**Six-wheeled dustproof patrol vehicle**

**Who needs it and why**
- Guards of desert sites lose hours, and sometimes people, on long rounds in heat and blowing sand.
- They want an unmanned, battery-driven vehicle that does the rounds and shows them what it sees.
- Volume: 20 a year.

**Work**
- Carries 100 kg of kit under cover.
- Reaches 6 km/h on the level. Loaded, it climbs a 30-degree slope and holds there when parked.
- Turns on the spot, on sand and on tarmac.
- Runs eight hours at a mean of 1 kW, on a 51.2 V supply that suits the sites' chargers.
- Sees all round, day and night, from at least 1.6 m up. A full turn of the view takes 10 s at most and has no end stop.

**Limits**
- At most 2.6 m long, 1.7 m wide and 2.2 m high, in every position of its moving parts.
- At most 1,000 kg without kit.
- At least 120 mm of ground clearance, loaded and standing on level ground.

**Environment**
- Blowing sand and dust, and air up to 45 °C. Dust must stay out of the battery, drive and electronics.

**Safety and recovery**
- Stops by a button on the vehicle and by radio. One welded contact must not defeat the stop.
- A vehicle with no power can be hitched, released and towed.

**Service**
- Sites have hand tools only. Batteries, wheels and filters are changed on site, and no single lift exceeds 25 kg.

**Must mate with**
- The customer's survey aerial: 5/8-11 thread.
- Operator switches for 22 mm panel holes to IEC 60947-5-1.
- A 3.25 t recovery shackle.

The designer's answer:

**What the desert asks of it**

I budget 760 kg, but the pieces add up to about 867 kg. I size the drive for 967 kg with kit, or 9.49 kN.

- Slope: 9,490 × sin 30° × 0.3175 m / 2 = 753 N m a side. Sand with a rolling resistance of 0.1 adds 130, so 883 N m.
- Turning on the spot: the four end wheels scrub sideways, 851 mm from the middle. At a friction of 0.5 this takes 0.5 × 9,490 × 4/6 × 0.851 / 1.18 × 0.3175 = 724 N m a side; at 0.8, on tarmac, 1,158 N m.
- One wheel with twice its share of weight and a friction of 0.8 can take 803 N m.
- A person leaning on the outside: 1 kN.

**1. Two motors, not six**

Skid steering turns on the spot without steered joints to seal. Six hub motors would sit in the sand, and each would need most of a side's torque whenever its neighbours lose grip. I put one motor per side inside the hull and link the three axles by chain.

- Each motor gives 16 N m rated and 26 peak. Through 50:1 at 94% that is 752 and 1,222 N m.
- Top speed is 3,000 / 50 = 60 rpm on 635 mm tyres, or 7.2 km/h.
- The reducer is rated at 1,300 N m and each half-shaft at 1,400, both above the peak.
- Chain 16B-1 on 23 teeth (pitch radius 93.3 mm) pulls 803 / 0.0933 = 8.6 kN in the one-wheel case and at most 1,222 / 0.0933 = 13.1 kN, against 60 kN breaking load.
- The stub shafts are 42CrMo4. Their thinnest section under torque, a 32.8 mm groove, sees 176 MPa of shear at peak, against some 375 at yield; fatigue at its notch is still to be calculated.
- Each brake holds 24 × 50 = 1,200 N m, against 753 on the slope.

The left motor lies in the tail and the right one in the nose, which leaves the middle for the battery. Each reducer hangs on its stub shaft. A torque arm with two rubber bushes 330 mm apart takes 1,222 / 0.33 = 3.7 kN per bush, and up to 6.5 with the first chain's pull, against 8 kN allowed. Spherical roller bearings let the welded wall tilt, so the bearings' seats need no boring after welding.

**2. Wheels that follow the ground**

Rigid axles would lift whole wheels off over a stone. Each wheel gets two equal 230 mm wishbones and a coil-over damper, with 50 mm of travel each way.

- The damper acts at 98 mm from the pivot. A 107 N/mm spring therefore gives 107 × (98/230)² = 19 N/mm at the wheel.
- At full bump the wheel pushes with 2.1 kN. This bends the upper wishbone's long leg by 2.1 × 148 = 311 N m at the damper. A bare 25 × 3 tube would see 304 MPa; a 25 mm rib beneath it brings this to 128 MPa in S355. A 3 g landing on the bump rubber, with 4.7 kN, makes it about 290, still below yield.
- The acetal bushes turn on clamped steel tubes, so the bolts can be tightened to 50 N m.

**3. Air in, dust out**

I estimate 2.8 kW of losses at rated load. A sealed box with some 7 m² of skin at 10 W/m²K would settle 40 K above the air, at 85 °C. So four fans draw 560 m³/h through pleated filters, which warms the air by about 16 K. It meets the battery first, then the motors, and leaves through filters at both ends. Foam or rubber seals every cover, and lip seals close every shaft that leaves the hull.

**4. A battery in four lifts**

Eight hours at 1 kW need 8 kWh. Four 12.8 V, 200 Ah modules in series hold 10.2 kWh. One pack would weigh 90 kg; a module weighs 22.5 kg. They stand low between the chains and lift out between two equipment decks, through a 550 × 270 mm roof opening.

**5. A hull that carries and a body that covers**

The narrow hull (S235, floor 4 mm, walls 3 mm, on 40 × 40 × 2 tube) takes all wheel loads. The body is 1.5 and 2 mm DC01 sheet. It sits on four outriggers and twelve lugs, and squeezes its gasket from 4.5 to 3 mm. Holes drilled from one jig, with 4 mm of room for each screw, absorb welding errors.

Rails of 32 × 2 tube surround the body. 1 kN in the middle of a 980 mm span gives at most 245 N m, or 184 MPa of the 235 at yield.

**6. Eyes above everything**

A single 32 × 2 mast would sway 5 mm under the 10 kg head at 3 g (300 N, 620 mm up). Two bent tubes 210 mm apart, joined by a web, make a stiff arch instead.

Pan and tilt each have a 1.8 N m worm motor and 4:1 gears: 6.5 N m at 45 degrees a second. Housings of 5 kg that are 20 mm out of balance need 1 N m. The worms hold without brakes. A slip ring lets the pan turn endlessly; a pin stops the tilt at 95 degrees each way.

**7. Stopping and towing**

Button and radio feed a two-channel relay. It opens two contactors in series and both controllers' torque-off inputs, and cannot be reset while a contactor is welded. For towing, two T-handles lift the spring brakes through cables, with no power. They sit on the front, between the tow eyes. Freed on a slope, it could roll onto whoever pulls them, so a rigid bar from both eyes to the towing car must hold it first. An A-shaped tow bar with adjustable arms, rated for 10 kN against 4.7 on the slope, comes with each vehicle and is pinned to the eyes. It must also be on before anyone turns the towing key in the tail, which lifts the brakes while there is power.

**Bought parts**

Motors with reducers, half-shafts, hubs, dampers, wheels, chains, bearings, battery modules, electronics, cameras, filters and the tow bar.

**Cables**

- Main battery leads are 95 mm²; each motor controller has 35 mm².
- The harness drops onto the units from above and stays clear of the battery's way out.
- Outside leads enter through glands; the head's cables run in one conduit.

**How it is made, at 20 a year**

- Sheet and plate: laser-cut, folded and welded, with no press tools. Only the louvred skirts are punched.
- Frame and rails: sawn tube; bumpers and arch are bent over a mandrel.
- Bearing cartridges, shafts and spacers: turned; splines milled and slotted.
- Decks: 8 mm aluminium, tapped, so no nuts are needed beneath.
- Camera head: turned and milled aluminium, with sawn sections for shell and housings.

**Order of assembly**

1. Weld, drill, tap and paint the hull.
2. Fit cartridges and stub shafts, then drive units, idlers and chains.
3. Fit wishbones, half-shafts, uprights, dampers and wheels.
4. Fit battery tray, partitions and decks.
5. Lower the finished body onto its gasket, then the rails round it; shim and bolt them, and fit the side panels.
6. Fit the arch with its head, lower in the battery, connect the harness and close the covers.

In service, chains are set through four covers in the hull's walls. The fan filters come off without the fans, once a side panel is unscrewed.

**Check against the brief**

- Payload 100 kg: it lies in the lockers and on the body's floor, which is reached only through screwed covers. Whether the 2 mm floor bears it isn't shown; its bending has to be worked out.
- Speed: met, 7.2 km/h.
- Slope: met on torque, 883 of 1,222 N m, but above the rated 752, so only for short climbs; how long the motors' heat allows must be established. Grip is to be tested. On sand it is missed, parked too: at a friction of 0.5 the tyres hold 0.5 × 9,490 × cos 30° = 4.1 kN against 4.7. Wherever its map doesn't show firm ground, the computer therefore keeps it to 20 degrees, where slope and rolling take 4.1 kN of the tyres' 4.5, to be confirmed on the sites' sand. Does the buyer need more?
- Parking on the slope: met on firm ground while the chains are whole, 1,200 against 753 N m; missed once a first chain breaks.
- Turning: met on sand by calculation, but above the rated torque: 724 N m plus 151 for rolling resistance makes 875 of 1,222. On tarmac it isn't shown: 1,158 of 1,222 N m leaves 5%, before rolling and chain losses; to be tested. If it stalls, it needs 55:1 reducers rated above 1,344 N m, which still give 6.5 km/h.
- Eight hours: met by capacity when new, 10.2 against 8 kWh, at 51.2 V. Aged to 80%, 8.2 kWh leaves 2%; to be tested.
- View: met, with zoom and thermal cameras, tilt axis at 1.82 m, a turn in 8 s, no end stop.
- Size: met. Length 2.34 m over the tyres; width 1.50 m over the side cameras, 1.55 m with hatches open; height 1.95 m with the cameras tilted, 2.00 at full droop.
- Mass: met by estimate, about 867 kg, though 14% over my own budget.
- Clearance: 153 mm at the drain plugs and about 140 loaded, before the tyres flatten. By how much they do has to be measured; beyond 20 mm, the spring collars must be screwed up. It falls to 103 at full bump.
- Dust and 45 °C: to be tested. Clogged filters cost cooling.
- Stop: met by layout; to be tested.
- Towing: missed until the far end axles have their brakes and each handle is shown to lift both on its side; then to be tested.
- 25 kg lift: met at 22.5 kg, but the reach over a 1.19 m roof is awkward, and a module could fall on someone. Changing batteries on site is therefore missed until a removable jib with a hand winch carries them; its footing has to be worked out. Wheels, at 14.6 kg, and filters, at 0.32, meet the limit; where a jack may stand is still open and must be fixed before release.
- Aerial thread, 22 mm switches and shackle: met, with a 5/8-11 stud, keyed 22.3 mm holes and 26 mm eyes for the 19 mm pin.

Weak spots: the side cameras stand 28 mm proud and meet a gatepost first. The arch's legs hide parts of the lidar's view to the rear, where sonars and a camera help out. The computer therefore reverses at 2 km/h at most: half a second to react and the braking, even down 20 degrees of sand, take 0.4 m of the sonars' 2 m. A broken first chain leaves one driven wheel on that side, and one braked. Four wheels hold 0.8 × 9,490 × cos 30° × 4/6 = 4.4 kN of the slope's 4.7, so it slides. Each side's far end axle needs its own spring brake on the same handle. With no reducer it must hold two wheels' share, 753 × 2/3 = 502 N m, so its room and the handle's pull have to be worked out.

The model below has neither these brakes nor the jib nor the tow bar yet, and I hold its release for all three and for the jack's place. The computer's two limits, on slope and on reversing, must be set before it drives.

design.py (build123d, millimetres) builds the pieces and their assembly, and ends with product, the parts list, where each made piece names the folder of its shop programs. Its other words: bodies: what moves as one, the first standing still; joins: how the copies of a body hold; joints: a tree, each at 0 in the pose drawn; stops: copies that meet at the end of a range; loops: pins that close a linkage; couples: gears, screws, belts and cables; rolls: how it runs on the floor; springs: their two ends; cables: drawn only; order: each copy with the way it comes from, and how far; show: about six seconds of the product at work; along: threaded on before the wire is fixed; carries: the load of its use; yearly: how many are made in a year; spec: the ratings, loads, sizes and flows of such a product; drives: what moves each axis; tools: tool points with their payload. Part 1 of 6:

FILE: design.py
"""Six-wheeled dustproof patrol vehicle. x points right, y forward, z up; the origin is on the ground under the middle axle."""

import math
from contextlib import contextmanager
from copy import deepcopy

from build123d import *


X, Y, Z = Vector(1, 0, 0), Vector(0, 1, 0), Vector(0, 0, 1)
BOTH = (-1, 1)
CLEAR = {3: 3.4, 4: 4.5, 5: 5.5, 6: 6.6, 8: 9, 10: 11, 12: 13}  # clearance holes for metric screws
PITCH = {3: 0.5, 4: 0.7, 5: 0.8, 6: 1, 8: 1.25, 10: 1.5, 12: 1.75, 16: 2, 25: 1.5}
CLINCH_HOLE, CLINCH_H = {4: 5.4, 5: 6.4}, 2  # for self-clinching nuts, and how far they stand proud
PANEL_THREAD, PANEL_HOLE = 22, 22.3  # IEC 60947-5-1 mounting for the switches; sensors and glands are drawn with the same neck
PANEL_KEY = (3.2, 24.1)  # the same standard's key recess, which keeps a fitting from turning: its width, and the size over it and the hole
DOWEL = (4, 10)  # ISO 2338
DIAMOND_SHANK, DIAMOND_HEAD = (6, 5.5), (3.99, 0.8, 2.8)  # a diamond pin's shank (p6, length) and small head (g6, lands, width)
DIAMOND_HOLE = 4.05  # in it the head takes up 0.13 of pitch each way, and its rim keeps the shank in
DOWEL_DEPTH, KNOCK_OUT = 6, 3  # how deep both pins sit, and the hole that vents a blind seat
PIN_GRIP = 0.02  # a pin that only its fit holds has its hole reamed so much under size
BRACKET_T, WEB_T = 3, 2  # sheet of the folded brackets, and of gussets and webs
EDGE_BREAK = 0.3  # metal blanks are brushed on both faces before folding, welding and paint; their edges are drawn square
LONG_BEND_R = 4  # inside radius of the full-length folds
COVER_T, COVER_RIM, COVER_SCREW_EDGE = 2, 25, 8
FOAM_T, FOAM_W = 3, 10  # a cover is screwed down on its clinch nuts, which stand outside, and squeezes its foam seal by a third
RUBBER_T, RUBBER_GAP = 1.5, 1.2  # the head's flat gaskets, free and tightened

# Wheels
TYRE_D, WHEEL_X = 635, 590
AXLE_Z = TYRE_D / 2
TREAD_PITCHES, STUD_CIRCLE = 20, 110
CHAIN_PITCH, ROLLER_D, ROLLER_W = 25.4, 15.88, 17  # ISO 606 chain 16B-1
AXLE_PITCHES = 33.5
AXLE_PITCH = AXLE_PITCHES * CHAIN_PITCH

# Hull
HULL_X, HULL_END, HULL_TOP, HULL_WALL = 275, 960, 747, 3
HULL_INSIDE = HULL_X - HULL_WALL
CLEARANCE, FLOOR_T, FLOOR_X, CHINE_Z = 156, 4, 170, 218
FLOOR_Z = CLEARANCE + FLOOR_T
HULL_FACE = HULL_END + HULL_WALL
NOSE_T, NOSE_Y, NOSE_TOP, NOSE_KNEE, NOSE_CHIN = 2, 1066, 520, 440, 216
NOSE_FACE_X, NOSE_SIDE_X, NOSE_FLARE = 166, 281, 0.125  # half widths at the chin, and their growth with height
CHIN_Y = 1010
GRILLE_Z, GRILLE_X, GRILLE_SLOTS, GRILLE_SLOT_H, GRILLE_PITCH, GRILLE_FIRST = (218, 440), (108, 160), 6, 11, 35, 242
GRILLE_SCREWS = [(s * x, z) for s in BOTH for x, z in ((99, 228), (150, 430))]
CHIN_SCREW_X, CHIN_SCREW_ALONG = 114, (18, 48)
VENT, VENT_Z = (380, 80), 360  # the hull's air outlet behind each grille; its sill lies above the axles
FILTERS = {  # the cassettes over the outlets and the fans: frame, pleated pack and screws
    "Vent filter": ((400, 124, 4), (392, 96, 45), [(u * 95, v * 55) for u in BOTH for v in BOTH]),
    "Fan filter": ((340, 126, 4), (312, 124, 60), [(u * 163, v * 36) for u in BOTH for v in BOTH])}
COWL_TOP, COWL_TOP_X = 700, 267  # the sloping facet over each nose
ISOLATOR_AT, RELEASE_AT, CHARGER_AT, CHARGE_LAMP_AT = (-38, 45), (72, 60), (163, 45), (180, 120)  # across and up the rear cowl
LAMP_PLATE, CHARGER_HOLE = (94, 68), 46
CHARGER_SCREWS = [(u * 28, v * 28) for u in BOTH for v in BOTH]
ISOLATOR_HOLE, ISOLATOR_STUDS, ISOLATOR_POLE_X, ISOLATOR_DEPTH = 53, [(u * 28, v * 28) for u in BOTH for v in BOTH], 15, 60
HANDLE_AT, HANDLE_PULL, BOWDEN_GLAND_Z = (100, 60), 30, 545  # each brake's hand release, across and up the front cowl
BOWDEN_D, BOWDEN_R = 6, 60  # the release cables' casing, and its least bend radius
TOW_EYE_Y, TOW_EYE_Z, TOW_EYE_H, TOW_EYE_T, TOW_EYE_HOLE = (860, 1020), 600, 70, 8, 26  # from its root to the hole, for a 3.25 t shackle
FRAME, FRAME_WALL = 40, 2  # square tube of the inner frame
FRAME_X = HULL_INSIDE - FRAME
OUTRIGGER_Y, OUTRIGGER_END, OUTRIGGER_W, OUTRIGGER_H, OUTRIGGER_WALL = 385, 605, 200, 50, 3
BODY_SCREW_X, KEY_HOLE = (450, 560), 22
BODY_HOLE, BODY_WASHER = {8: 12, 10: 14}, (28, 10.5, 4)  # hull and body are drilled from one jig after welding, and each screw floats by 2
GUSSET_REACH, GUSSET_DROP = 85, 180
BAY_HALF = HULL_END - AXLE_PITCH  # each axle lies over the middle of a bay between floor bearers and end plates
BATTERY_BEARER_Y, MOTOR_BEARER_Y = (BAY_HALF + FRAME / 2, OUTRIGGER_Y), AXLE_PITCH - BAY_HALF - FRAME / 2
BEARER_TOP = FLOOR_Z + FRAME
DRAIN_Y, FRAME_LUG_T, GASKET_T = 780, 8, 4.5  # the body, down on its outriggers and lugs, squeezes the gasket to 3
BODY_LUG_X, BODY_LUG_Y = 291, (190, 600, 915)  # screws beside the gasket
COAMING, COAMING_X, COAMING_Y = (30, 35), 239, 925  # the angle that stiffens the body's floor over the gasket
CHAIN_COVER, CHAIN_COVER_Y, CHAIN_COVER_Z = (220, 190), 258, 415  # each idler is set and renewed through one, and its chain drawn in

# Chain drive
AXLE_TEETH, IDLER_TEETH, REDUCTION = 23, 12, 50
WHEEL_MOTOR, HEAD_MOTOR = (16, 26, 3000, 0.94), (1.8, 3.6, 30, 0.9)  # N m at the driver's rated and peak current, rpm, and the gearing's efficiency
MOTOR_X, REDUCER_W, REDUCER_SNOUT = 48, 150, 100  # each reducer has no foot: it rides on an end stub shaft
REDUCER_SCREWS, REDUCER_THREAD = (130, 6, 0), (10, 17)  # circle, count and first angle; size and depth
TORQUE_ARM_T, TORQUE_BUSH, TORQUE_SLEEVE = 20, (50, 30), (34, 16.2, 34)  # a rubber bush's shell; its inner sleeve's outside, bore and length
TORQUE_BUSH_Y, TORQUE_BUSH_Z = (-275, 55), -114  # from the axle toward the hull's end, and up
TORQUE_ARM_FIXTURE = [(-215, -75), (-110, -40), (-15, -80)]  # the holes hold the arm on the mill
TORQUE_ARM_X, MOTOR_PLATE_T = MOTOR_X + REDUCER_W / 2, 15
MOTOR_PLATE_X = TORQUE_ARM_X + (TORQUE_ARM_T + TORQUE_SLEEVE[2]) / 2
SPROCKET_L, SPROCKET_HUB, TOOTH_W, STUB_D, SEAL_D = 41, 54, 16.2, 45, 55
BEARING_D, BEARING_W, BEARING_GAP, BEARING_X = 85, 28, 25, 226  # one sealed spherical roller bearing, so that the wall may tilt under the shaft
CHAIN_X = [BEARING_X - (k + 0.5) * SPROCKET_L for k in (0, 1)]  # outer and inner chain line
HUBS_X = BEARING_X - 2 * SPROCKET_L
IDLER_Y, IDLER_PLATE_T, IDLER_TRAVEL = 12.5 * CHAIN_PITCH, 10, 100  # the travel takes up one pitch of wear; beyond that, an offset link shortens the chain
IDLER_BORE, IDLER_W, IDLER_STUD_D, IDLER_SLOT, IDLER_TONGUE, IDLER_THREAD, IDLER_WASHER = 20, 18, 40, 18, (26, 5), (12, 23), (35, 13, 5)
CARTRIDGE_SPIGOT, CARTRIDGE_FLANGE, CARTRIDGE_CIRCLE, DOUBLER_T, DOUBLER_SEAT = 99.8, 12, 122, 10, 100  # the seat has room to shrink in welding
STUB_SPLINE, YOKE_SPLINE = (8, 36, 42, 7), (6, 28, 34, 7)  # ISO 14: teeth, minor and major diameter, tooth width
SOCKET_DEPTH, PLUNGE = 42, 3  # the half-shaft slides in its stub's socket
SPLINE_PLAY, FLANK_PLAY = 0.04, 0.14  # on the centring diameters and a bought shaft's teeth; across the stub's flanks (ISO 14 sliding: 0.04 to 0.19)
STUB_TOOTH_W, SOCKET_SLOT_W = STUB_SPLINE[3] - FLANK_PLAY, YOKE_SPLINE[3] - SPLINE_PLAY + FLANK_PLAY
STUB_START, DRIVEN_STUB_START, HOLLOW_SHAFT_END = 95, 120, 181
STEADY_BEARING = (35, 72, 28)  # a second spherical one, inboard of the chains on each stub without a reducer; it floats in its seat
STEADY_T, STEADY_RIB_T, STEADY_SPACER, STEADY_HOLE = 12, 12, 6, 13.5
STEADY_X = HUBS_X - STEADY_SPACER - STEADY_BEARING[2]
STEADY_FACE = STEADY_X + (STEADY_BEARING[2] + STEADY_T) / 2
BEARER_X = STEADY_FACE + STEADY_RIB_T  # bearers and ribs end inboard of the chains, whose lower runs hang free
CHAIN_PAD, CHAIN_PAD_X = (60, 500, 3), 200  # on the chine under each lower run
STEADY_SEAT, STEADY_FIXTURE = STEADY_BEARING[1] + 0.03, [(-45, -45), (-45, 45), (-110, 0)]  # the holes hold the plate on the mill
STEADY_SCREWS = [(-133, y) for y in (-70, -30, 30, 70)]  # up from the axle, and along the hull
GUARD_T, GUARD_Z, GUARD_X, GUARD_END, GUARD_SCREW_Z = 1.5, 521, 136, 880, (538, 556)

# Suspension; y counts from the axle toward the vehicle's middle
PIVOT_X, ARM_L, PIVOT_RISE, SWING = 330, 230, 90, 12.5
KNUCKLE_X = PIVOT_X + ARM_L
LUG_Y, LUG_T, PIVOT_HOLE, TOE_HOLE = (-80, 130), 6, 12.1, 10.1
PIVOT_TUBE_D, PIVOT_TUBE_WALL = 18, 2.5  # the bolts, at 50 N m, clamp these tubes and leave the bushes free
SLEEVE_D, SLEEVE_BORE, INNER_SLEEVE_L, OUTER_SLEEVE_L, BUSH_L, BUSH_FLANGE = 30, 22, 199.4, 75.4, 20, 2
INNER_SLEEVE_Y = sum(LUG_Y) / 2
LEG_D, LEG_WALL, REAR_LEG_Y, FRONT_LEG_Y = 25, 3, (-50, -18), (100, 18)
UPRIGHT_T, UPRIGHT_GAP, UPRIGHT_X = 10, 80, 592
HUB_SCREWS = [(u * 26, v * 52) for u in BOTH for v in BOTH]
HUB_FACE_X, DISC_T = 653, 4
TOE_Y, TOE_Z, TOE_BALL = -90, 280, 14
DAMPER_Y, DAMPER_TOP, DAMPER_FOOT, DAMPER_EYE = 69, (325, 665), (420, 447), 24
DAMPER_SLEEVE = (28, 16.1, DAMPER_EYE)  # in the top eye; an M16 bolt 10.9 with a nut of class 10, at 250 N m, clamps it and both spacers into one beam
FOOT_SLEEVE, DAMPER_FORK = (18, PIVOT_HOLE, DAMPER_EYE), DAMPER_EYE + 0.2  # in the lower eye; an M12 bolt, at 50 N m, clamps it between the lugs
TOWER_GAP, TOWER_TOP, TOWER_REACH, TOWER_HOLE_AT = 84, 712, 85, (378, 577)
SPRING_WIRE, SPRING_D, SPRING_COILS, SPRING_FREE, SPRING_FITTED, SPRING_SEAT = 11, 68, 7.5, 175, 150, 48  # 107 N/mm, and 400 N left at full droop
SPRING_SPIGOT = (SPRING_D - 2 * SPRING_WIRE - 0.6, 8)  # on both seats

# Battery and equipment decks
BATTERY, BATTERY_PAD, BATTERY_PAD_GAP = (175, 210, 420), (30, 15), 13  # one module; rubber pads under the clamps take up the cases' tolerance
BATTERY_Y = [(k - 1.5) * BATTERY[1] for k in range(4)]
BATTERY_Z = BEARER_TOP + BRACKET_T
BATTERY_TOP, BATTERY_HANDLE_H = BATTERY_Z + BATTERY[2], 45
BATTERY_TRAY = (BATTERY[0] / 2 + 3, 2 * BATTERY[1] + 3)  # from its middle to its rims
CLAMP_Y, CLAMP_W, CLAMP_Z, CLAMP_PADS = BATTERY[1], 80, BATTERY_TOP + BATTERY_PAD_GAP, [(u * 65, v * 20) for u in BOTH for v in BOTH]
LUG_SCREW_X, DECK_LUG_Y = 210, (300, 560)
BATTERY_SCREW_AT = (110, OUTRIGGER_Y - FRAME / 2 - FRAME_X + LUG_SCREW_X)
DECK_X, DECK_Y, DECK_T = 226, (260, 660), 8  # between the two decks the modules lift out, through the middle cover in the roof
DECK_TOP = HULL_TOP + DECK_T
PARTITION_X, PARTITION_Y = 130, BATTERY_TRAY[1] + BRACKET_T  # between the battery and each motor
PARTITION_FOOT_AT, PARTITION_TOP_AT = (65, BATTERY_Z + 25), (110, PARTITION_Y - 15)  # its screws: x and z in the tray's rim, x and y under the deck
TERMINALS, TERMINAL_H = {"plus": (60, -25), "minus": (-60, -25), "data out": (60, 25), "data in": (-60, 25)}, 14
TRAY_AT, TRAY, TRAY_MOUNT_H = (-112, sum(DECK_Y) / 2), (200, 400, 3), 20
TRAY_MOUNTS = [(u * 85, v * 185) for u in BOTH for v in BOTH]
TRAY_TOP = DECK_TOP + TRAY_MOUNT_H + TRAY[2]
BOARD, BOARD_AT, BOARD_LIFT = (120, 90, 1.6), (125, -312), 10
BOARD_HOLES = [(x, v * y) for x, y in ((-55, 40), (0, 16), (55, 40)) for v in BOTH]
BOARD_TERMINALS = {"supply": (-40, -33), "contactor": (-20, -33), "left brake": (0, -33), "right brake": (20, -33), "release": (40, -33),
                   "computer": (-38, 33), "left enable": (-18, 33), "right enable": (2, 33), "relay": (30, 33), "interlock": (18, 12)}
UNITS = {  # length, width, height, cooling fins, columns and rows of plugs
    "Motor controller": (200, 150, 70, 9, (4, 2)), "Contactor": (120, 60, 70, 0, (3, 2)), "Line contactor": (100, 60, 70, 0, (3, 1)),
    "Fuse box": (210, 70, 40, 0, (7, 2)), "Converter 24 V": (150, 70, 40, 5, (3, 1)), "Converter 12 V": (150, 70, 40, 5, (2, 1)),
    "Safety relay": (100, 45, 75, 0, (4, 2)), "Stop receiver": (100, 60, 30, 0, (2, 1)), "Inertial sensor": (50, 45, 25, 0, (2, 1)),
    "Head junction": (120, 60, 40, 0, (4, 1)), "Fan controller": (120, 60, 30, 0, (4, 2)),
    "Computer": (130, 118, 58, 0, (5, 4)), "Radio": (130, 80, 30, 5, (2, 1)), "Satellite receiver": (130, 60, 30, 0, (2, 1))}
ON_DECK = {  # the rear deck and the front one
    -1: {"Motor controller": [(-108, -465)], "Contactor": [(120, -398)], "Line contactor": [(130, -510)], "Fuse box": [(105, -622)],
         "Converter 24 V": [(-105, -298)], "Converter 12 V": [(-108, -622)], "Safety relay": [(-140, -361)]},
    1: {"Motor controller": [(108, 450)], "Stop receiver": [(120, 627)], "Inertial sensor": [(140, 349)], "Head junction": [(120, 293)],
        "Fan controller": [(120, 561)]}}
ON_TRAY = {"Computer": [(0, -100)], "Radio": [(0, 25)], "Satellite receiver": [(0, 120)]}

# Body
SKIN, BODY_FLOOR_T = 1.5, 2
BODY_Z, SIDE_SEAM_Z, SEAM_Z, SHOULDER_Z, LEDGE_Z, ROOF_Z = 750, 790, 812, 922, 955, 1190
BODY_X, LEDGE_X, HOOD_FOOT_X, ROOF_X, BODY_END = 622, 595, 481, 391, 980
BODY_FACE = BODY_END + SKIN
BROW_Y, BROW_CUT, NOSE_CUT = 680, 50, 90  # where the roof ends, and the corner facets of the sloping front
VALANCE = [(622, 748), (490, 705), (380, 695)]
PANEL_HALF, PANEL_Z = 210, (868, 1120)
PANEL_SCREWS = [(x, z) for x in (-198, 0, 198) for z in (882, 1110)]
PANEL_OPENING, PANEL_OPENING_Z = (360, 192), 996
WALL_SCREWS, VALANCE_SCREWS = [(s * 526, 874) for s in BOTH], [(s * 455, 737) for s in BOTH]  # they close the holes by which the body is held for painting
PANEL_FACE = BODY_FACE + CLINCH_H + COVER_T
SERVICE_COVER, SERVICE_COVER_Y = (600, 320), (-680, -5)  # two in the roof and one in the sloping front
SIDE_COVER, SIDE_COVER_AT = (600, 180), (325, 1066)  # on each slope of the hood, ahead of the locker
PANEL_ROW_Z, STOP_X, KEY_SWITCH_X, SERVICE_AT = 1003, -98, 120, (140, 922)
LOCKER_Y, LOCKER_L, LOCKER_TOP = -592, 535, 1163
HATCH_L, HATCH_Z, HINGE_Z, HINGE_L, LATCH_Z = 500, (984, 1155), 980, 480, 1115
HATCH_OPENING, HATCH_OPENING_Z = 466, (1012, 1140)
HINGE_SCREWS = [(y, HINGE_Z - 10) for y in (-200, 0, 200)]
HINGE_X, HATCH_X = LEDGE_X + 2.5, LEDGE_X + 2
STIFFENER_L, STIFFENER_Z, STIFFENER_RIM, KEEPER = 452, (1022, 1136), 12, (40, 14, 10)
STAY_Y, STAY_R, STAY_HOOK, HATCH_SWING = 212, (50, 64), (26, 10), 90
TOWER_Y, TOWER_Z, TOWER_X, TOWER_FOOT_X = (175, 510), 1500, 140, 275
TOWER_CAMERA_AT, LIDAR_Y = (478, 1400), 380
LIDAR_PAD, LIDAR_SCREWS, LIDAR_DOWELS = (104, 104, 6), [(u * 44, v * 44) for u in BOTH for v in BOTH], [(-35, 0), (35, 0)]
FAN, FAN_Y, FAN_Z, FAN_BORE, FAN_HOLES = (120, 120, 38), 300, 854, 114, [(u * 52.5, v * 52.5) for u in BOTH for v in BOTH]
SIDE_GLAND_Y, END_GLAND_Z, NUT_PLATE_T, GUARD_NUT_PLATE_T = 90, 795, 10, 6
GUARD_FOOT_X = FRAME_X - GUARD_NUT_PLATE_T

# Rails
RAIL_D, RAIL_WALL, RAIL_X, RAIL_Z, RAIL_END = 32, 2, 705, (777, 917), 820
RAIL_MID = sum(RAIL_Z) / 2
BUMPER_DROP, BUMPER_Y, BUMPER_CORNER_Y, BUMPER_R, SKIRT_X = 21, 1084, 985, 64, 285
BUMPER_FALL = (BUMPER_Y - RAIL_END) * math.tan(math.radians(BUMPER_DROP))
SKIRT_Y, SKIRT_Z = BUMPER_Y + RAIL_D / 2, [z - BUMPER_FALL for z in RAIL_Z]
LOUVRE, LOUVRE_X, LOUVRE_TOP, LOUVRE_PITCH, LOUVRE_ROWS = (70, 9, 4.5), 170, 797, 18, (7, 5, 7)
SONAR_AT, SKIRT_CAMERA_Z, SKIRT_TAB = (260, 708), 706, (55, 16)
SIDE_PANEL_Y, BRACKET_FOOT, BRACKET_SCREW, BRACKET_RISE = 490, 45, 27, 30
SIDE_PANEL_SCREW_Y, SIDE_PANEL_SCREW_Z, SIDE_PANEL_MIDDLE_Z = 470, (-40, 40), 850
RAIL_SHIM_T, BRACKET_HOLE, BRACKET_WASHER = 2, 13, (23, 8.4, 4)  # shims and wide holes take up what the two weldments are out by
BRACKET_X = BODY_X + RAIL_SHIM_T
SIDE_VENT_Y, SIDE_VENT_Z, SIDE_VENT_SLOTS, SIDE_VENT_PITCH, SIDE_CAMERA_Z = 40, (822, 884), 35, 12, 812

# Arch and aerials
ARCH_Y, ARCH_DEPTH, ARCH_Z, ARCH_FOOT_X, ARCH_LEAN, ARCH_R = -305, 210, 1647, 314, 14, 64
ARCH_FOOT_T, ARCH_PLATE_T, ARCH_WEB_T = 4, 5, 3
ARCH_FOOT_Z = ROOF_Z + ARCH_FOOT_T + 5
ARCH_SCREW_X, ARCH_PAIR_Y = 370, 65
ARCH_SCREW_Y = [u * ARCH_PAIR_Y + v * BRACKET_RISE for u in BOTH for v in BOTH]
ARCH_SLOT, ARCH_SLOT_PITCH, ARCH_SLOT_ROWS = (60, 7), 20, 17
ROD_AERIAL_AT, ROD_AERIAL_TOP = (342, -80), 1800
POST_Y, POST_FOOT_H, POST_L = -937, 80, 305
HEAD_GLAND_AT, POST_GLAND_AT = (200, -455), (-72, -905)

# Camera head; heights count from the underside of its base
HEAD_Z, PAN_POSE = ARCH_Z + RAIL_D / 2 + ARCH_PLATE_T, 18
BASE_D, BASE_H, BASE_CIRCLE, BASE_CABLE_Z, CONDUIT_HOLE, CONDUIT_THREAD = 120, 35, 96, 18, 20, (25, 15)
CONDUIT_FLAT = 57  # from the axis to the flat on which the fitting seals
BASE_THREAD, GEAR_THREAD, BRACKET_THREAD, SIDE_THREAD, LID_THREAD, CAP_THREAD = (8, 17), (4, 10), (5, 11), (4, 11), (3, 8), (4, 10)  # size and depth
HEAD_W, HEAD_WALL, HEAD_BOTTOM, HEAD_FLOOR, HEAD_TOP, TILT_Z = 140, 6, 44, 68, 202, 156
HEAD_SIDE_SCREWS = [(s, y) for s in BOTH for y in (-40, 40)]
HEAD_SIDE_SCREW_Z, HEAD_CORNER, HEAD_FLOOR_CORNER = 60, 8, 6
HEAD_SEAT, HEAD_SEAT_CORNER = 131, 5.5  # milled in the tube, with a shoulder for the floor
LID_SCREWS = [(u * 67, v * 45) for u in BOTH for v in BOTH]
PAN_BEARING, RETAINER_T, RETAINER_CIRCLE, PAN_GEAR_CIRCLE = (50, 66, 8), 6, 78, 38
PAN_CLAMP_GAP = 0.3  # left at the retainer's flange and over the spindle, so that the screws, at 1.2 N m, clamp the bearing's rings
SLIP_O_RING, SLIP_O_RING_GAP = (21, 2), 1.6  # bore and cord, and the cord as the pan gear presses it on the slip ring's flange
PAN_SEAL, TILT_SEAL = (55, 63, 5), (25, 35, 5)  # lip seals
GEAR_MODULE, GEAR_TEETH, GEAR_PINION_TEETH, GEAR_W, GEAR_BACKLASH = 1, 80, 20, 6, 0.03
PAN_PINION_AT, TILT_PINION_AT, TILT_MOTOR_X = (-30, 40), (-40, TILT_Z - 30), 40
WORM_MOTOR_HOLES = [(x, y) for x in (-35, 13) for y in (-15, 15)]
MOTOR_BRACKET_T, MOTOR_BRACKET_SCREWS = 3, [(-1.5, -54), (-1.5, 54)]
MOTOR_PILOT, MOTOR_BRACKET_DOWELS = 13, [(20, 54), (20, -54)]  # these hold the gears' centre distance
MOTOR_BRACKET_FITS = (DOWEL[0] + 0.02, DIAMOND_HOLE)  # on the round dowel, which is the nearer to the pan pinion, and on the diamond pin
SENSOR_THREAD, SENSOR_L, SENSOR_GAP, INDEX_HOLE = (8, 1), 24, 0.8, 6  # each home sensor finds a hole in its gear
PAN_SENSOR_AT, TILT_SENSOR_AT = (18, -25), (16.5, 9.5)  # from their axes
STOP_PIN, STOP_PIN_R, TILT_STOP = (6, 16), 32, 95  # the driver keeps within 90 degrees each way
TILT_SHAFT_D, TILT_SHAFT_BORE, TILT_SHAFT_END, TILT_FLANGE_CIRCLE, TILT_SCREW_X, TILT_GEAR_X = 17, 9, 96, 52, 85, 49
HOUSING_X, HOUSING, HOUSING_CUT, HOUSING_WALL, HOUSING_Y, CAP_T = 150, (115, 125), 28, 3, (-86, 80), 6
HOUSING_RIB = (13, 32)
SHIELD_RIB, SHIELD_THREAD = (12, 9), (4, 8)  # inside the housing, so that the shield's threads stay blind
CAP_SCREWS = [(u * 40.5, v * 45.5) for u in BOTH for v in BOTH]
SHIELD_L, SHIELD_SCREW_Y, SHIELD_Y, SHIELD_STEP, SHIELD_RAKE = 216, 60, -4, [(-30, -18), (-55, 5)], 40
DAY_WINDOW, THERMAL_WINDOWS = 50, [(-16, 58), (36, 34)]  # height and diameter
BEZEL, BEZEL_SCREWS = (92, DAY_WINDOW + 5, 2), [(0, -36), (0, 36)]
SLED_T, SLED_BEND_R, SLED_Z, SLED_SCREWS, MODULE_SCREWS = 4, 5, -33, [(-15, -8), (15, -8)], (-35, 15)
DRIVER_SCREWS, SEALING_WASHER = [(-40, 0), (20, 0)], (7.5, 3.1, 1)


def sin(angle):
    return math.sin(math.radians(angle))


def cos(angle):
    return math.cos(math.radians(angle))


def tan(angle):
    return math.tan(math.radians(angle))


def on_circle(diameter, count, start=45):
    return [(diameter / 2 * cos(start + 360 * k / count), diameter / 2 * sin(start + 360 * k / count)) for k in range(count)]


def both_sides(half):
    """A closed outline from its right half."""
    return [*half, *[(-u, v) for u, v in reversed(half)]]


def across(y):
    """The sketch plane at y: it reads x and z, and faces the rear."""
    return Plane.XZ.offset(-y)


def facing(point, out):
    """The plane at a point that looks along out; its y points up, or forward if it lies level."""
    return Plane(point, x_dir=Z.cross(out) if abs(out.Z) < 0.99 else X, z_dir=out)


def slab(plane, outline, thickness, radius=0, mode=Mode.ADD):
    """Extrudes a polygon from a plane."""
    with BuildSketch(plane) as sketch:
        Polygon(*outline, align=None)
        if radius:
            fillet(sketch.vertices(), radius)
    extrude(sketch.sketch, amount=thickness, dir=plane.z_dir, mode=mode)


def box(xs, ys, zs, mode=Mode.ADD):
    with Locations((sum(xs) / 2, sum(ys) / 2, sum(zs) / 2)):
        Box(*(abs(b - a) for a, b in (xs, ys, zs)), mode=mode)


def rods(points, way, diameter, length, mode=Mode.ADD):
    """Cylinders that start at the points."""
    with Locations(*[Plane(p, z_dir=way) for p in points]):
        Cylinder(diameter / 2, length, align=(Align.CENTER, Align.CENTER, Align.MIN), mode=mode)


def holes(points, way, diameter, reach=12):
    """Holes through the wall at the points."""
    rods([Vector(p) - Vector(way) * reach for p in points], way, diameter, 2 * reach, Mode.SUBTRACT)


def keyed_holes(points, way):
    """Panel holes with the key recess at the top."""
    width, over = PANEL_KEY
    holes(points, way, PANEL_HOLE)
    for point in points:
        slab(facing(point, way).offset(-6), both_sides([(width / 2, 0), (width / 2, over - PANEL_HOLE / 2)]), 12, mode=Mode.SUBTRACT)


def window(plane, us, vs, radius=8, reach=8):
    """A round-cornered opening through the wall at the plane."""
    slab(plane.offset(-reach), [(us[0], vs[0]), (us[1], vs[0]), (us[1], vs[1]), (us[0], vs[1])], 2 * reach, radius, Mode.SUBTRACT)


def centred(size, margin=0):
    """The spans of a rectangle about the origin, less a margin all round."""
    return [(margin - side / 2, side / 2 - margin) for side in size]


def rectangle(size):
    return both_sides([(size[0] / 2, s * size[1] / 2) for s in BOTH])


def cover_screws(size):
    """Round a cover's rim, 200 apart at most."""
    us, vs = ([a + (b - a) * k / n for n in [math.ceil((b - a) / 200)] for k in range(n + 1)] for a, b in centred(size, COVER_SCREW_EDGE))
    return [(u, v) for u in us for v in vs if u in (us[0], us[-1]) or v in (vs[0], vs[-1])]


def cover_opening(plane, size):
    window(plane, *centred(size, COVER_RIM))
    holes([plane.from_local_coords(p) for p in cover_screws(size)], plane.z_dir, CLINCH_HOLE[5], 5)


def spin(profile, mode=Mode.ADD):
    """Revolves a half section of (radius, z) about the z axis."""
    with BuildSketch(Plane.XZ) as section:
        Polygon(*profile, align=None)
    revolve(section.sketch, axis=Axis.Z, mode=mode)


def hexagon(flats, z0, z1, mode=Mode.ADD):
    slab(Plane.XY.offset(z0), on_circle(flats / cos(30), 6, 0), z1 - z0, mode=mode)


def splines(size, z0, z1, mode=Mode.ADD):
    """ISO 14 splines with a tooth on +x: a hub's if they are subtracted, else a shaft's, less its play."""
    teeth, minor, major, width = size
    play = SPLINE_PLAY * (mode == Mode.ADD)
    with BuildSketch(Plane.XY.offset(z0)) as section:
        with PolarLocations(minor / 2, teeth):
            Rectangle(minor / 2, width - play)
        Circle((major - play) / 2, mode=Mode.INTERSECT)
        Circle((minor - play) / 2)
    extrude(section.sketch, amount=z1 - z0, mode=mode)


def tapped(points, way, size, depth):
    """Blind threads, with the tap drill running on for three pitches."""
    rods(points, way, size, depth, Mode.SUBTRACT)
    rods(points, way, size - PITCH[size], depth + 3 * PITCH[size], Mode.SUBTRACT)


def ring_section(outside, bore, length, edge=0.5):
    r, b = outside / 2, bore / 2
    return [(b + edge, 0), (r - edge, 0), (r, edge), (r, length - edge), (r - edge, length), (b + edge, length), (b, length - edge), (b, edge)]


def turned(profile):
    with BuildPart() as piece:
        spin(profile)
    return piece.part


def fold(thickness, radius, inside, *facets):
    """Folds sheet. Facets are corner lists on the face that looks at the point inside; each later facet begins with the edge that it hangs on."""
    corners = [[Vector(p) for p in facet] for facet in facets]
    middles = [sum(rim, Vector()) / len(rim) for rim in corners]
    first = sum((p.cross(q) for p, q in zip(corners[0], corners[0][1:] + corners[0][:1])), Vector()).normalized()
    normals, rims, bends = [first if first.dot(middles[0] - Vector(inside)) > 0 else -first], list(corners), []

    def trimmed(rim, point, way):
        kept = []
        for p, q in zip(rim, rim[1:] + rim[:1]):
            a, b = (p - point).dot(way), (q - point).dot(way)
            kept += [p] * (a > -1e-7) + ([p + (q - p) * (a / (a - b))] if a * b < -1e-9 else [])
        return kept

    for child, (a, b, *_) in enumerate(corners[1:], 1):
        along = (b - a).normalized()
        parent = next(k for k in range(child) if all(abs((p - middles[k]).dot(normals[k])) < 1e-4 for p in (a, b)))
        out, on = [(v - along * v.dot(along)).normalized() for v in (a - middles[parent], middles[child] - a)]
        normal, angle = normals[parent], out.get_angle(on)
        sense = 1 if on.dot(normal) > 0 else -1
        reach = radius + thickness * (sense > 0)
        setback = reach * tan(angle / 2)
        normals.append(normal * cos(angle) - out * (sense * sin(angle)))
        rims[parent], rims[child] = trimmed(rims[parent], a - out * setback, -out), trimmed(rims[child], a + on * setback, on)
        bends.append((parent, child, a - out * setback, a + on * setback, along, out, on, sense, reach, angle))
    solids = [Solid.extrude(Face(Wire.make_polygon(rim)), normal * thickness) for rim, normal in zip(rims, normals)]
    for parent, child, start, end, along, out, on, sense, reach, angle in bends:
        spans = [[(p - point).dot(along) for p in rims[k] if abs((p - point).dot(way)) < 1e-5] for k, point, way in ((parent, start, out), (child, end, on))]
        p, q, normal = start + along * max(map(min, spans)), start + along * min(map(max, spans)), normals[parent]
        edge = Face(Wire.make_polygon([p, q, q + normal * thickness, p + normal * thickness]))
        solids.append(Solid.revolve(edge, angle, Axis(start + normal * (sense * reach), out.cross(normal) * sense)))
    add(solids[0].fuse(*solids[1:], tol=1e-5))


def channel(thickness, radius, inside, section, ys, base=0):
    """Folds a section of (x, z) that runs along y; base numbers the facet that stays flat."""
    strip = lambda p, q: [(p[0], ys[0], p[1]), (p[0], ys[1], p[1]), (q[0], ys[1], q[1]), (q[0], ys[0], q[1])]
    onward, backward = section[base:], section[base::-1]
    fold(thickness, radius, inside, *map(strip, onward, onward[1:]), *map(strip, backward, backward[1:]))


def bent_tube(corners, radius, diameter, wall):
    with BuildPart() as tube:
        with BuildLine() as path:
            FilletPolyline(*corners, radius=radius)
        with BuildSketch(Plane(corners[0], z_dir=Vector(corners[1]) - Vector(corners[0]))):
            Circle(diameter / 2)
            Circle(diameter / 2 - wall, mode=Mode.SUBTRACT)
        sweep(path=path.wire())
    return tube.part


def box_tube(width, height, wall, length):
    """Hollow section along x from 0, width along y."""
    with BuildSketch(Plane.YZ) as section:
        RectangleRounded(width, height, 2 * wall)
        RectangleRounded(width - 2 * wall, height - 2 * wall, wall, mode=Mode.SUBTRACT)
    extrude(section.sketch, amount=length)


# ---------------------------------------------------------------- Hull

def make_hull_floor():
    with BuildPart() as floor:
        rise = CHINE_Z - FLOOR_Z
        channel(FLOOR_T, LONG_BEND_R, Z * 100, [(-HULL_INSIDE, rise), (-FLOOR_X, 0), (FLOOR_X, 0), (HULL_INSIDE, rise)], (-HULL_END, HULL_END), 1)
        holes([(0, s * DRAIN_Y, 0) for s in BOTH], Z, 16)  # M16 x 1.5 drains
    return floor.part


def make_hull_wall():
    with BuildPart() as wall:
        box((0, HULL_WALL), (-HULL_END, HULL_END), (CHINE_Z - AXLE_Z, HULL_TOP - AXLE_Z))
        axles = [k * AXLE_PITCH for k in (-1, 0, 1)]
        holes([(0, y, 0) for y in axles], X, DOUBLER_SEAT + 1)
        holes([(0, y + u, v) for y in axles for u, v in on_circle(CARTRIDGE_CIRCLE, 4)], X, CLEAR[10])
        for s in BOTH:
            cover_opening(Plane((0, s * CHAIN_COVER_Y, CHAIN_COVER_Z - AXLE_Z), x_dir=Y, z_dir=X), CHAIN_COVER)
    return wall.part


def cover(size):
    with BuildPart() as plate:
        slab(Plane.XY, both_sides([(size[0] / 2, s * size[1] / 2) for s in BOTH]), COVER_T, 8)
        holes(cover_screws(size), Z, CLEAR[5])
    return plate.part


def foam_seal(size, margin=0):  # round an opening
    with BuildPart() as seal:
        (_, u), (_, v) = centred(size, margin - FOAM_W)
        slab(Plane.XY, both_sides([(u, -v), (u, v)]), FOAM_T, 8 + FOAM_W)
        window(Plane.XY, *centred(size, margin))
    return seal.part


def make_chain_cover():
    return cover(CHAIN_COVER)


def make_chain_cover_seal():
    return foam_seal(CHAIN_COVER, COVER_RIM)


def nose_side_x(z):
    return NOSE_SIDE_X + NOSE_FLARE * (z - NOSE_CHIN)


def end_plate():
    half = [(FLOOR_X + 1, CLEARANCE), (NOSE_SIDE_X + 2, NOSE_CHIN), (nose_side_x(NOSE_KNEE) + 2, NOSE_KNEE), (HULL_X, NOSE_TOP + 4), (HULL_X, HULL_TOP)]
    slab(across(0), both_sides(half), HULL_WALL)
    window(facing(Z * VENT_Z, -Y), *centred(VENT))
    holes([(u, 0, VENT_Z + v) for u, v in FILTERS["Vent filter"][2]], Y, CLINCH_HOLE[4])


def make_front_plate():
    with BuildPart() as plate:
        end_plate()
        holes([(s * HANDLE_AT[0], 0, BOWDEN_GLAND_Z) for s in BOTH], Y, PANEL_HOLE)
    return plate.part


def make_rear_plate():
    with BuildPart() as plate:
        end_plate()
        window(across(0), (-120, 220), (NOSE_KNEE + 18, COWL_TOP - 60), 15)  # to the backs of the cowl's fittings
    return plate.part


NOSE_DEPTH = NOSE_Y - HULL_FACE
NOSE_BROW_X = NOSE_FACE_X + NOSE_FLARE * (NOSE_TOP - NOSE_CHIN)
NOSE_CORNER = (NOSE_BROW_X + 0.6 * (NOSE_SIDE_X - NOSE_FACE_X), 0.6 * NOSE_DEPTH)


def make_nose_face():
    """The grille facet and the two facets that sweep back from it; y = 0 is its inner face."""
    with BuildPart() as nose:
        face = [(x, 0, z) for x, z in both_sides([(NOSE_FACE_X, NOSE_CHIN), (NOSE_BROW_X, NOSE_TOP)])]
        sides = [[(s * NOSE_FACE_X, 0, NOSE_CHIN), (s * NOSE_BROW_X, 0, NOSE_TOP), (s * NOSE_CORNER[0], NOSE_CORNER[1], NOSE_TOP),
                  (s * nose_side_x(NOSE_KNEE), NOSE_DEPTH, NOSE_KNEE), (s * NOSE_SIDE_X, NOSE_DEPTH, NOSE_CHIN)] for s in BOTH]
        fold(NOSE_T, 2, Y * 100, face, *sides)
        slab(across(5), both_sides([(GRILLE_X[0] - 18, GRILLE_Z[0] + 16), (GRILLE_X[1] - 20, GRILLE_Z[1] - 16)]), 10, 5, Mode.SUBTRACT)
        holes([(x, 0, z) for x, z in GRILLE_SCREWS], Y, CLINCH_HOLE[5])
    return nose.part


def make_nose_top():
    with BuildPart() as top:
        half = [(NOSE_BROW_X, 0), NOSE_CORNER, (NOSE_CORNER[0], NOSE_DEPTH)]
        corners = [[(s * NOSE_CORNER[0], NOSE_CORNER[1], 0), (s * NOSE_CORNER[0], NOSE_DEPTH, 0),
                    (s * nose_side_x(NOSE_KNEE), NOSE_DEPTH, NOSE_KNEE - NOSE_TOP + 1)] for s in BOTH]
        fold(NOSE_T, 2, -Z * 100, [(x, y, 0) for x, y in both_sides(half)], *corners)
        window(Plane.XY, (-NOSE_BROW_X, NOSE_BROW_X), (15, NOSE_DEPTH + 20), 15)  # under the cowl
    return top.part


COWL_FOOT = NOSE_TOP + NOSE_T
COWL = facing(Z * COWL_FOOT, Vector(0, COWL_FOOT - COWL_TOP, NOSE_DEPTH).normalized())  # its inner face


def cowl():
    """The facet that slopes from the nose's brow up to the hull, with a corner facet and a cheek at each side."""
    brow, top, corner = Vector(NOSE_BROW_X, 0, COWL_FOOT), Vector(COWL_TOP_X, NOSE_DEPTH, COWL_TOP), Vector(*NOSE_CORNER, COWL_FOOT)
    normal = (corner - brow).cross(top - brow)
    heel = Vector(corner.X, NOSE_DEPTH, COWL_FOOT)
    tip = Vector(corner.X, NOSE_DEPTH, COWL_TOP - (corner.X - top.X) * normal.X / normal.Z)
    side = lambda s, *points: [(s * p.X, p.Y, p.Z) for p in points]
    fold(NOSE_T, 2, (0, NOSE_DEPTH, COWL_FOOT), side(1, brow, top) + side(-1, top, brow), *[side(s, brow, top, tip, corner) for s in BOTH],
         *[side(s, corner, tip, heel) for s in BOTH])


def make_front_cowl():
    with BuildPart() as front:
        cowl()
        keyed_holes([COWL.from_local_coords((s * HANDLE_AT[0], HANDLE_AT[1])) for s in BOTH], COWL.z_dir)
    return front.part


def make_tow_eye():  # welded all round to the hull's wall; the origin is its hole, and x points forward
    with BuildPart() as eye:
        with BuildSketch():
            Circle(TOW_EYE_H / 2)
            Rectangle(TOW_EYE_Y[1] - TOW_EYE_Y[0], TOW_EYE_H, align=(Align.MAX, Align.CENTER))
            Circle(TOW_EYE_HOLE / 2, mode=Mode.SUBTRACT)
        extrude(amount=TOW_EYE_T)
    return eye.part


def make_rear_cowl():
    with BuildPart() as rear:
        cowl()
        around = lambda place, offsets=((0, 0),): [COWL.from_local_coords(Vector(place) + Vector(offset)) for offset in offsets]
        keyed_holes(around(RELEASE_AT) + around(CHARGE_LAMP_AT), COWL.z_dir)
        holes(around(ISOLATOR_AT), COWL.z_dir, ISOLATOR_HOLE)
        holes(around(ISOLATOR_AT, ISOLATOR_STUDS), COWL.z_dir, 5)
        holes(around(CHARGER_AT), COWL.z_dir, CHARGER_HOLE)
        holes(around(CHARGER_AT, CHARGER_SCREWS), COWL.z_dir, CLINCH_HOLE[4])
    return rear.part


def make_cowl_floor():  # shuts the rear cowl, which is part of the hull's sealed room, off from the nose
    with BuildPart() as floor:
        slope = Vector(0, NOSE_DEPTH, NOSE_KNEE - NOSE_TOP)
        half = [(NOSE_BROW_X - 1, 1.6), (nose_side_x(NOSE_KNEE) - 1.6, slope.length)]
        slab(Plane(Z * NOSE_TOP, x_dir=X, z_dir=X.cross(slope)).offset(-NOSE_T), both_sides(half), NOSE_T)
    return floor.part


def make_lamp_plate():
    with BuildPart() as plate:
        slab(Plane.XY, rectangle(LAMP_PLATE), SKIN, 3)
        keyed_holes([(0, 0, 0)], Z)
    return plate.part


CHIN_SLOPE = Vector(0, NOSE_Y - CHIN_Y, CLEARANCE + NOSE_T - NOSE_CHIN)
CHIN_OUT = X.cross(CHIN_SLOPE).normalized() * -1
CHIN_SCREWS = [X * (s * CHIN_SCREW_X) + CHIN_SLOPE.normalized() * d for s in BOTH for d in CHIN_SCREW_ALONG]


def make_nose_chin():
    """Screwed on, so that the nose can be emptied of sand; the origin is the middle of its upper edge."""
    with BuildPart() as chin:
        _, y, z = CHIN_SLOPE
        back, w = NOSE_DEPTH - 0.5, NOSE_FACE_X
        middle = [(-w, 0, 0), (w, 0, 0), (w, y, z), (-w, y, z)]
        corners = [[(s * w, 0, 0), (s * w, y, z), (s * (NOSE_SIDE_X - 2), NOSE_DEPTH - 1.5, 0)] for s in BOTH]
        wings = [[(s * w, y + 1, z), (s * w, back, z), (s * (NOSE_SIDE_X - 2), back, 0)] for s in BOTH]  # close the corners against the hull's chines
        fold(NOSE_T, 2, (0, 100, 100), middle, [(-w, y, z), (w, y, z), (w, back, z), (-w, back, z)], *corners, *wings)
        holes(CHIN_SCREWS, CHIN_OUT, CLEAR[5])
    return chin.part


def make_chin_lug():
    with BuildPart() as lug:
        end = CHIN_SLOPE.normalized() * (CHIN_SCREW_ALONG[1] + 12)
        fold(BRACKET_T, 3, CHIN_OUT * 100, *[[X * -9, X * 9, tip + X * 9, tip - X * 9] for tip in (end, Z * 24)])
        holes([CHIN_SLOPE.normalized() * d for d in CHIN_SCREW_ALONG], CHIN_OUT, CLINCH_HOLE[5])
    return lug.part


def make_grille():
    with BuildPart() as grille:
        slab(across(0), both_sides(list(zip(GRILLE_X, GRILLE_Z))), NOSE_T, 4)
        with BuildSketch(across(0)):
            for k in range(GRILLE_SLOTS):
                with Locations((0, GRILLE_FIRST + k * GRILLE_PITCH)):
                    RectangleRounded(174 + 19 * k, GRILLE_SLOT_H, 2)
        extrude(amount=NOSE_T, mode=Mode.SUBTRACT)
        holes([(x, 0, z) for x, z in GRILLE_SCREWS], Y, CLEAR[5])
    return grille.part


POST_BOTTOM = CHINE_Z + 2
FRAME_LENGTHS = {"rail": 2 * HULL_END, "cross": 2 * FRAME_X, "post": HULL_TOP - FRAME - POST_BOTTOM, "bearer": 2 * BEARER_X,
                 "hanger": HULL_TOP - FRAME - CLAMP_Z + 2 * FRAME_LUG_T}


def frame_tube(kind):
    with BuildPart() as tube:
        box_tube(FRAME, FRAME, FRAME_WALL, FRAME_LENGTHS[kind])
    return tube.part


def make_frame_rail():
    return frame_tube("rail")


def make_frame_cross_tube():
    return frame_tube("cross")


def make_frame_post():
    return frame_tube("post")


def make_frame_hanger():
    return frame_tube("hanger")


def make_floor_bearer():
    return frame_tube("bearer")


def make_outrigger():
    with BuildPart() as tube:
        box_tube(OUTRIGGER_W, OUTRIGGER_H, OUTRIGGER_WALL, OUTRIGGER_END - HULL_X)
        holes([(x - HULL_X, 0, OUTRIGGER_H / 2) for x in BODY_SCREW_X], Z, BODY_HOLE[10], 5)
        holes([(x - HULL_X, 0, -OUTRIGGER_H / 2) for x in BODY_SCREW_X], Z, KEY_HOLE, 5)  # lets the screw and its key in
    return tube.part


def make_outrigger_gusset():
    with BuildPart() as gusset:
        w = OUTRIGGER_W / 2 - 10
        top, foot = (GUSSET_REACH, -0.1), (0.1, -GUSSET_DROP)
        back = [(top[0], -w, top[1]), (top[0], w, top[1]), (foot[0], w, foot[1]), (foot[0], -w, foot[1])]
        cheeks = [[(top[0], s * w, top[1]), (foot[0], s * w, foot[1]), (foot[0], s * w, top[1])] for s in BOTH]
        fold(WEB_T, 2, (0, 0, 0), back, *cheeks)
    return gusset.part


def make_doubler():  # from post to post; x points toward the vehicle's middle
    with BuildPart() as doubler:
        box((LUG_Y[0] + FRAME / 2, LUG_Y[1] - FRAME / 2), (-65, 65), (0, DOUBLER_T))
        holes([(0, 0, 0)], Z, DOUBLER_SEAT)
        holes(on_circle(CARTRIDGE_CIRCLE, 4), Z, 10)
    return doubler.part


def make_suspension_lug():
    with BuildPart() as lug:
        pivot, r = PIVOT_X - HULL_X, PIVOT_RISE
        outline = [(0, CHINE_Z + 2 - AXLE_Z), (pivot - 15, -r - 20), (pivot + 10, -r - 20), (pivot + 20, -r - 8), (pivot + 20, -25), (pivot - 20, 20),
                   (pivot + 20, r - 15), (pivot + 20, r + 8), (pivot + 10, r + 20), (0, r + 30)]
        slab(across(LUG_T / 2), outline, LUG_T)
        holes([(pivot, 0, s * r) for s in BOTH], Y, PIVOT_HOLE)
        holes([(pivot, 0, TOE_Z - AXLE_Z)], Y, TOE_HOLE)
    return lug.part

def make_shock_cheek():
    with BuildPart() as cheek:
        slab(across(BRACKET_T / 2), [(0, 0), (TOWER_REACH, 0), (140, -187), (110, -237), (15, -260), (0, -260)], BRACKET_T)
        for (x, z), diameter in ((DAMPER_TOP, DAMPER_SLEEVE[1]), (TOWER_HOLE_AT, 8)):
            holes([(x - HULL_X, 0, z - TOWER_TOP)], Y, diameter)
    return cheek.part


def make_shock_cap():
    with BuildPart() as cap:
        w = TOWER_GAP / 2 + BRACKET_T
        box((0, TOWER_REACH), (-w, w), (0, BRACKET_T))
    return cap.part


def make_motor_plate():  # stands on the floor beside the chine, and takes the torque arm's bushes; the origin is on the axle
    with BuildPart() as plate:
        (far, near), top, waist, foot = TORQUE_BUSH_Y, TORQUE_BUSH_Z + 22, BEARER_TOP - AXLE_Z, FLOOR_Z - AXLE_Z
        slab(Plane.YZ, [(far - 50, foot), (BAY_HALF, foot), (BAY_HALF, top), (near - 22, top), (near - 48, waist), (far + 48, waist), (far + 22, top),
                        (far - 22, top), (far - 50, foot + 10)], MOTOR_PLATE_T)
        holes([(0, y, TORQUE_BUSH_Z) for y in TORQUE_BUSH_Y], X, 16, 20)
    return plate.part


def make_torque_arm():  # screwed to the reducer's face; the origin is on the axle, and x points to the hull's end
    with BuildPart() as arm:
        (far, near), low, high = TORQUE_BUSH_Y, TORQUE_BUSH_Z - 36, TORQUE_BUSH_Z + 38
        slab(Plane.XY, [(far - 38, low), (far + 45, low), (far + 90, -100), (near - 90, -100), (near - 45, low), (near + 38, low), (near + 38, 20), (50, 80),
                        (-50, 80), (far - 38, high)], TORQUE_ARM_T, 30)
        holes([(0, 0)], Z, REDUCER_SNOUT + 1, 25)
        holes(on_circle(*REDUCER_SCREWS), Z, CLEAR[10], 25)
        holes(TORQUE_ARM_FIXTURE, Z, CLEAR[6], 25)
        holes([(y, TORQUE_BUSH_Z) for y in TORQUE_BUSH_Y], Z, TORQUE_BUSH[0], 25)
    return arm.part


def make_chain_pad():
    with BuildPart() as pad:
        slab(Plane.XY, rectangle(CHAIN_PAD), CHAIN_PAD[2], 8)
    return pad.part


def make_steady_rib():  # spans its axle's bay; the origin is on the axle, and x points up
    with BuildPart() as rib:
        box((FLOOR_Z - AXLE_Z, STEADY_SCREWS[0][0] + 20), (-BAY_HALF, BAY_HALF), (0, STEADY_RIB_T))
        holes(STEADY_SCREWS, Z, 12, 20)
    return rib.part


def make_steady_plate():  # finds its place on the shaft before it is screwed tight
    with BuildPart() as plate:
        x, y = STEADY_SCREWS[-1]
        half = [(y + 18, x - 19), (y + 18, x + 20), (50, 25), (20, 51)]
        slab(Plane.XY, [(v, u) for u, v in both_sides(half)], STEADY_T, 6)
        holes([(0, 0, 0)], Z, STEADY_SEAT, 20)
        window(Plane.XY, (-98, -56), (-36, 36), 12, 20)
        holes(STEADY_SCREWS, Z, STEADY_HOLE, 20)
        holes(STEADY_FIXTURE, Z, CLEAR[6], 20)
    return plate.part


def make_idler_plate():  # stands out from a post, behind a chain cover
    with BuildPart() as plate:
        post, foot = OUTRIGGER_Y - FRAME / 2 - IDLER_Y, -IDLER_TRAVEL - 34
        slab(Plane.XY, [(-16, foot), (post, foot), (post, 34), (-16, 34), (-26, 24), (-26, foot + 10)], IDLER_PLATE_T)
        with BuildSketch():
            SlotCenterPoint((0, -IDLER_TRAVEL / 2), (0, 10), IDLER_SLOT)
        extrude(amount=IDLER_PLATE_T, mode=Mode.SUBTRACT)
    return plate.part


def make_frame_lug():
    with BuildPart() as lug:
        box((-16, FRAME_X - LUG_SCREW_X), (-15, 15), (-FRAME_LUG_T, 0))
        holes([(0, 0, 0)], Z, 8)
    return lug.part


def make_body_lug():
    with BuildPart() as lug:
        reach = BODY_LUG_X - HULL_X
        slab(Plane.XY.offset(-FRAME_LUG_T), [(x, y) for y, x in both_sides([(30, -reach), (14, reach)])], FRAME_LUG_T)
        holes([(0, 0, 0)], Z, BODY_HOLE[8])
    return lug.part


BATTERY_SCREWS = [(u * BATTERY_SCREW_AT[0], v * BATTERY_SCREW_AT[1]) for u in BOTH for v in BOTH]


def make_battery_tray():  # the modules slide along it
    with BuildPart() as tray:
        (x, y), ear_x, ear_y = BATTERY_TRAY, BATTERY_SCREW_AT[0] + 15, BATTERY_SCREW_AT[1] - 18
        sides = [[(s * x, v, z) for v, z in ((8 - ear_y, 0), (ear_y - 8, 0), (ear_y - 8, 20), (8 - ear_y, 20))] for s in BOTH]
        ends = [[(u, s * y, z) for u, z in ((8 - x, 0), (x - 8, 0), (x - 8, 38), (8 - x, 38))] for s in BOTH]
        fold(BRACKET_T, 3, Z * 100, rectangle((2 * x, 2 * y)), *sides, *ends)
        for u in BOTH:
            for v in BOTH:
                box((0, u * ear_x), (v * ear_y, v * (OUTRIGGER_Y + FRAME / 2)), (-BRACKET_T, 0))
                window(facing(Vector(u * PARTITION_FOOT_AT[0], v * y, PARTITION_FOOT_AT[1] - BATTERY_Z), Y), *centred((CLEAR[5], 10)), 2.5, 4)
        for v in (-1, 0, 1):
            window(Plane((0, v * sum(BATTERY_BEARER_Y) / 2, 0)), *centred((110, 190)), 15)
        holes(BATTERY_SCREWS, Z, CLEAR[8])
    return tray.part


def make_partition():  # keeps a motor's heat off the battery, which the cool air reaches first
    with BuildPart() as wall:
        x, y, top, (foot_x, foot_z) = PARTITION_X, PARTITION_Y, HULL_TOP - WEB_T, PARTITION_FOOT_AT
        flange = [(-x, y, top), (x, y, top), (x, y - 28, top), (-x, y - 28, top)]
        fold(WEB_T, 2, (0, 0, 0), [(u, y, z) for u, z in both_sides([(x, BATTERY_Z), (x, top)])], flange)
        holes([(s * foot_x, y, foot_z) for s in BOTH], Y, CLINCH_HOLE[5])
        holes([(s * PARTITION_TOP_AT[0], PARTITION_TOP_AT[1], top) for s in BOTH], Z, CLEAR[6])
    return wall.part


def make_battery_clamp():  # over the joint between two modules
    with BuildPart() as clamp:
        reach, w = LUG_SCREW_X + 15, CLAMP_W / 2
        channel(BRACKET_T, 3, Z * 100, [(-w, 36), (-w, 3), (w, 3), (w, 36)], (-reach, reach), 1)
        holes([(0, s * LUG_SCREW_X, 0) for s in BOTH], Z, CLEAR[8])
    return clamp.part


def make_chain_guard():
    with BuildPart() as guard:
        reach = GUARD_FOOT_X - GUARD_X
        channel(GUARD_T, LONG_BEND_R, (-40, 0, -50), [(0, 45), (0, 0), (-reach, 0), (-reach, -90)], (-GUARD_END, GUARD_END), 1)
        holes([(0, s * OUTRIGGER_Y, z - GUARD_Z) for s in BOTH for z in GUARD_SCREW_Z], X, CLEAR[5])
    return guard.part


def unit_screws(name):
    """Where a bought unit's flanges are screwed down."""
    length, width = UNITS[name][:2]
    return [(s * (length / 2 + 7), y) for s in BOTH for y in ((15 - width / 2, width / 2 - 15) if width > 100 else (0,))]


def screw_pattern(layout):
    return [(x + u, y + v) for name, places in layout.items() for x, y in places for u, v in unit_screws(name)]


def deck_plate(s):
    """The rear one for s = -1, the front one for 1."""
    slab(Plane.XY, both_sides([(DECK_X, s * y) for y in DECK_Y]), DECK_T, 10)
    holes([(u * LUG_SCREW_X, s * y) for u in BOTH for y in DECK_LUG_Y], Z, CLEAR[8])
    holes([*screw_pattern(ON_DECK[s]), *[(u * PARTITION_TOP_AT[0], s * PARTITION_TOP_AT[1]) for u in BOTH]], Z, 5)


def make_equipment_deck():
    with BuildPart() as plate:
        deck_plate(-1)
        holes([(BOARD_AT[0] + u, BOARD_AT[1] + v) for u, v in BOARD_HOLES], Z, 3)
    return plate.part


def make_computer_deck():
    with BuildPart() as plate:
        deck_plate(1)
        holes([(TRAY_AT[0] + u, TRAY_AT[1] + v) for u, v in TRAY_MOUNTS], Z, 6)
    return plate.part


def make_computer_tray():
    with BuildPart() as tray:
        slab(Plane.XY, both_sides([(TRAY[0] / 2, -TRAY[1] / 2), (TRAY[0] / 2, TRAY[1] / 2)]), TRAY[2], 8)
        holes(TRAY_MOUNTS, Z, CLEAR[6])
        holes(screw_pattern(ON_TRAY), Z, CLINCH_HOLE[5])
    return tray.part


def make_brake_board():
    with BuildPart() as board:
        Box(*BOARD, align=(Align.CENTER, Align.CENTER, Align.MIN))
        holes(BOARD_HOLES, Z, 3.2)
    return board.part


def make_body_gasket():
    with BuildPart() as gasket:
        slab(Plane.XY, both_sides([(HULL_INSIDE - 4, 4 - HULL_END), (HULL_INSIDE - 4, HULL_END - 4)]), GASKET_T, 6)
        window(Plane.XY, (-FRAME_X - 8, FRAME_X + 8), (FRAME - 8 - HULL_END, HULL_END - FRAME + 8))
    return gasket.part


# ---------------------------------------------------------------- Body, rails and arch

BRACKETS = [(s * y, s * way) for s in BOTH for y, way in ((SIDE_PANEL_Y, 1), (RAIL_END - 12, -1))]  # the web's y, and the way that its foot points
BRACKET_SCREW_Y = [y + way * BRACKET_SCREW for y, way in BRACKETS]
BODY_LUGS = [(u * BODY_LUG_X, v * y) for u in BOTH for v in BOTH for y in BODY_LUG_Y]
HOOD_LEAN = math.degrees(math.atan2(HOOD_FOOT_X - ROOF_X, ROOF_Z - SKIN - LEDGE_Z))
LEDGE_INSIDE_X = HOOD_FOOT_X - NOSE_CUT - 6
ROOF_COVERS = [Plane((0, y, ROOF_Z), x_dir=X, z_dir=Z) for y in SERVICE_COVER_Y]
FRONT_COVER = Plane((0, (BROW_Y + BODY_END) / 2, (ROOF_Z - SKIN + LEDGE_Z) / 2), x_dir=X, z_dir=(0, ROOF_Z - SKIN - LEDGE_Z, BODY_END - BROW_Y)).offset(SKIN)


def hood_x(z):
    """The outside of the hood's slope at a height."""
    return HOOD_FOOT_X + SKIN / cos(HOOD_LEAN) - (z - LEDGE_Z) * tan(HOOD_LEAN)
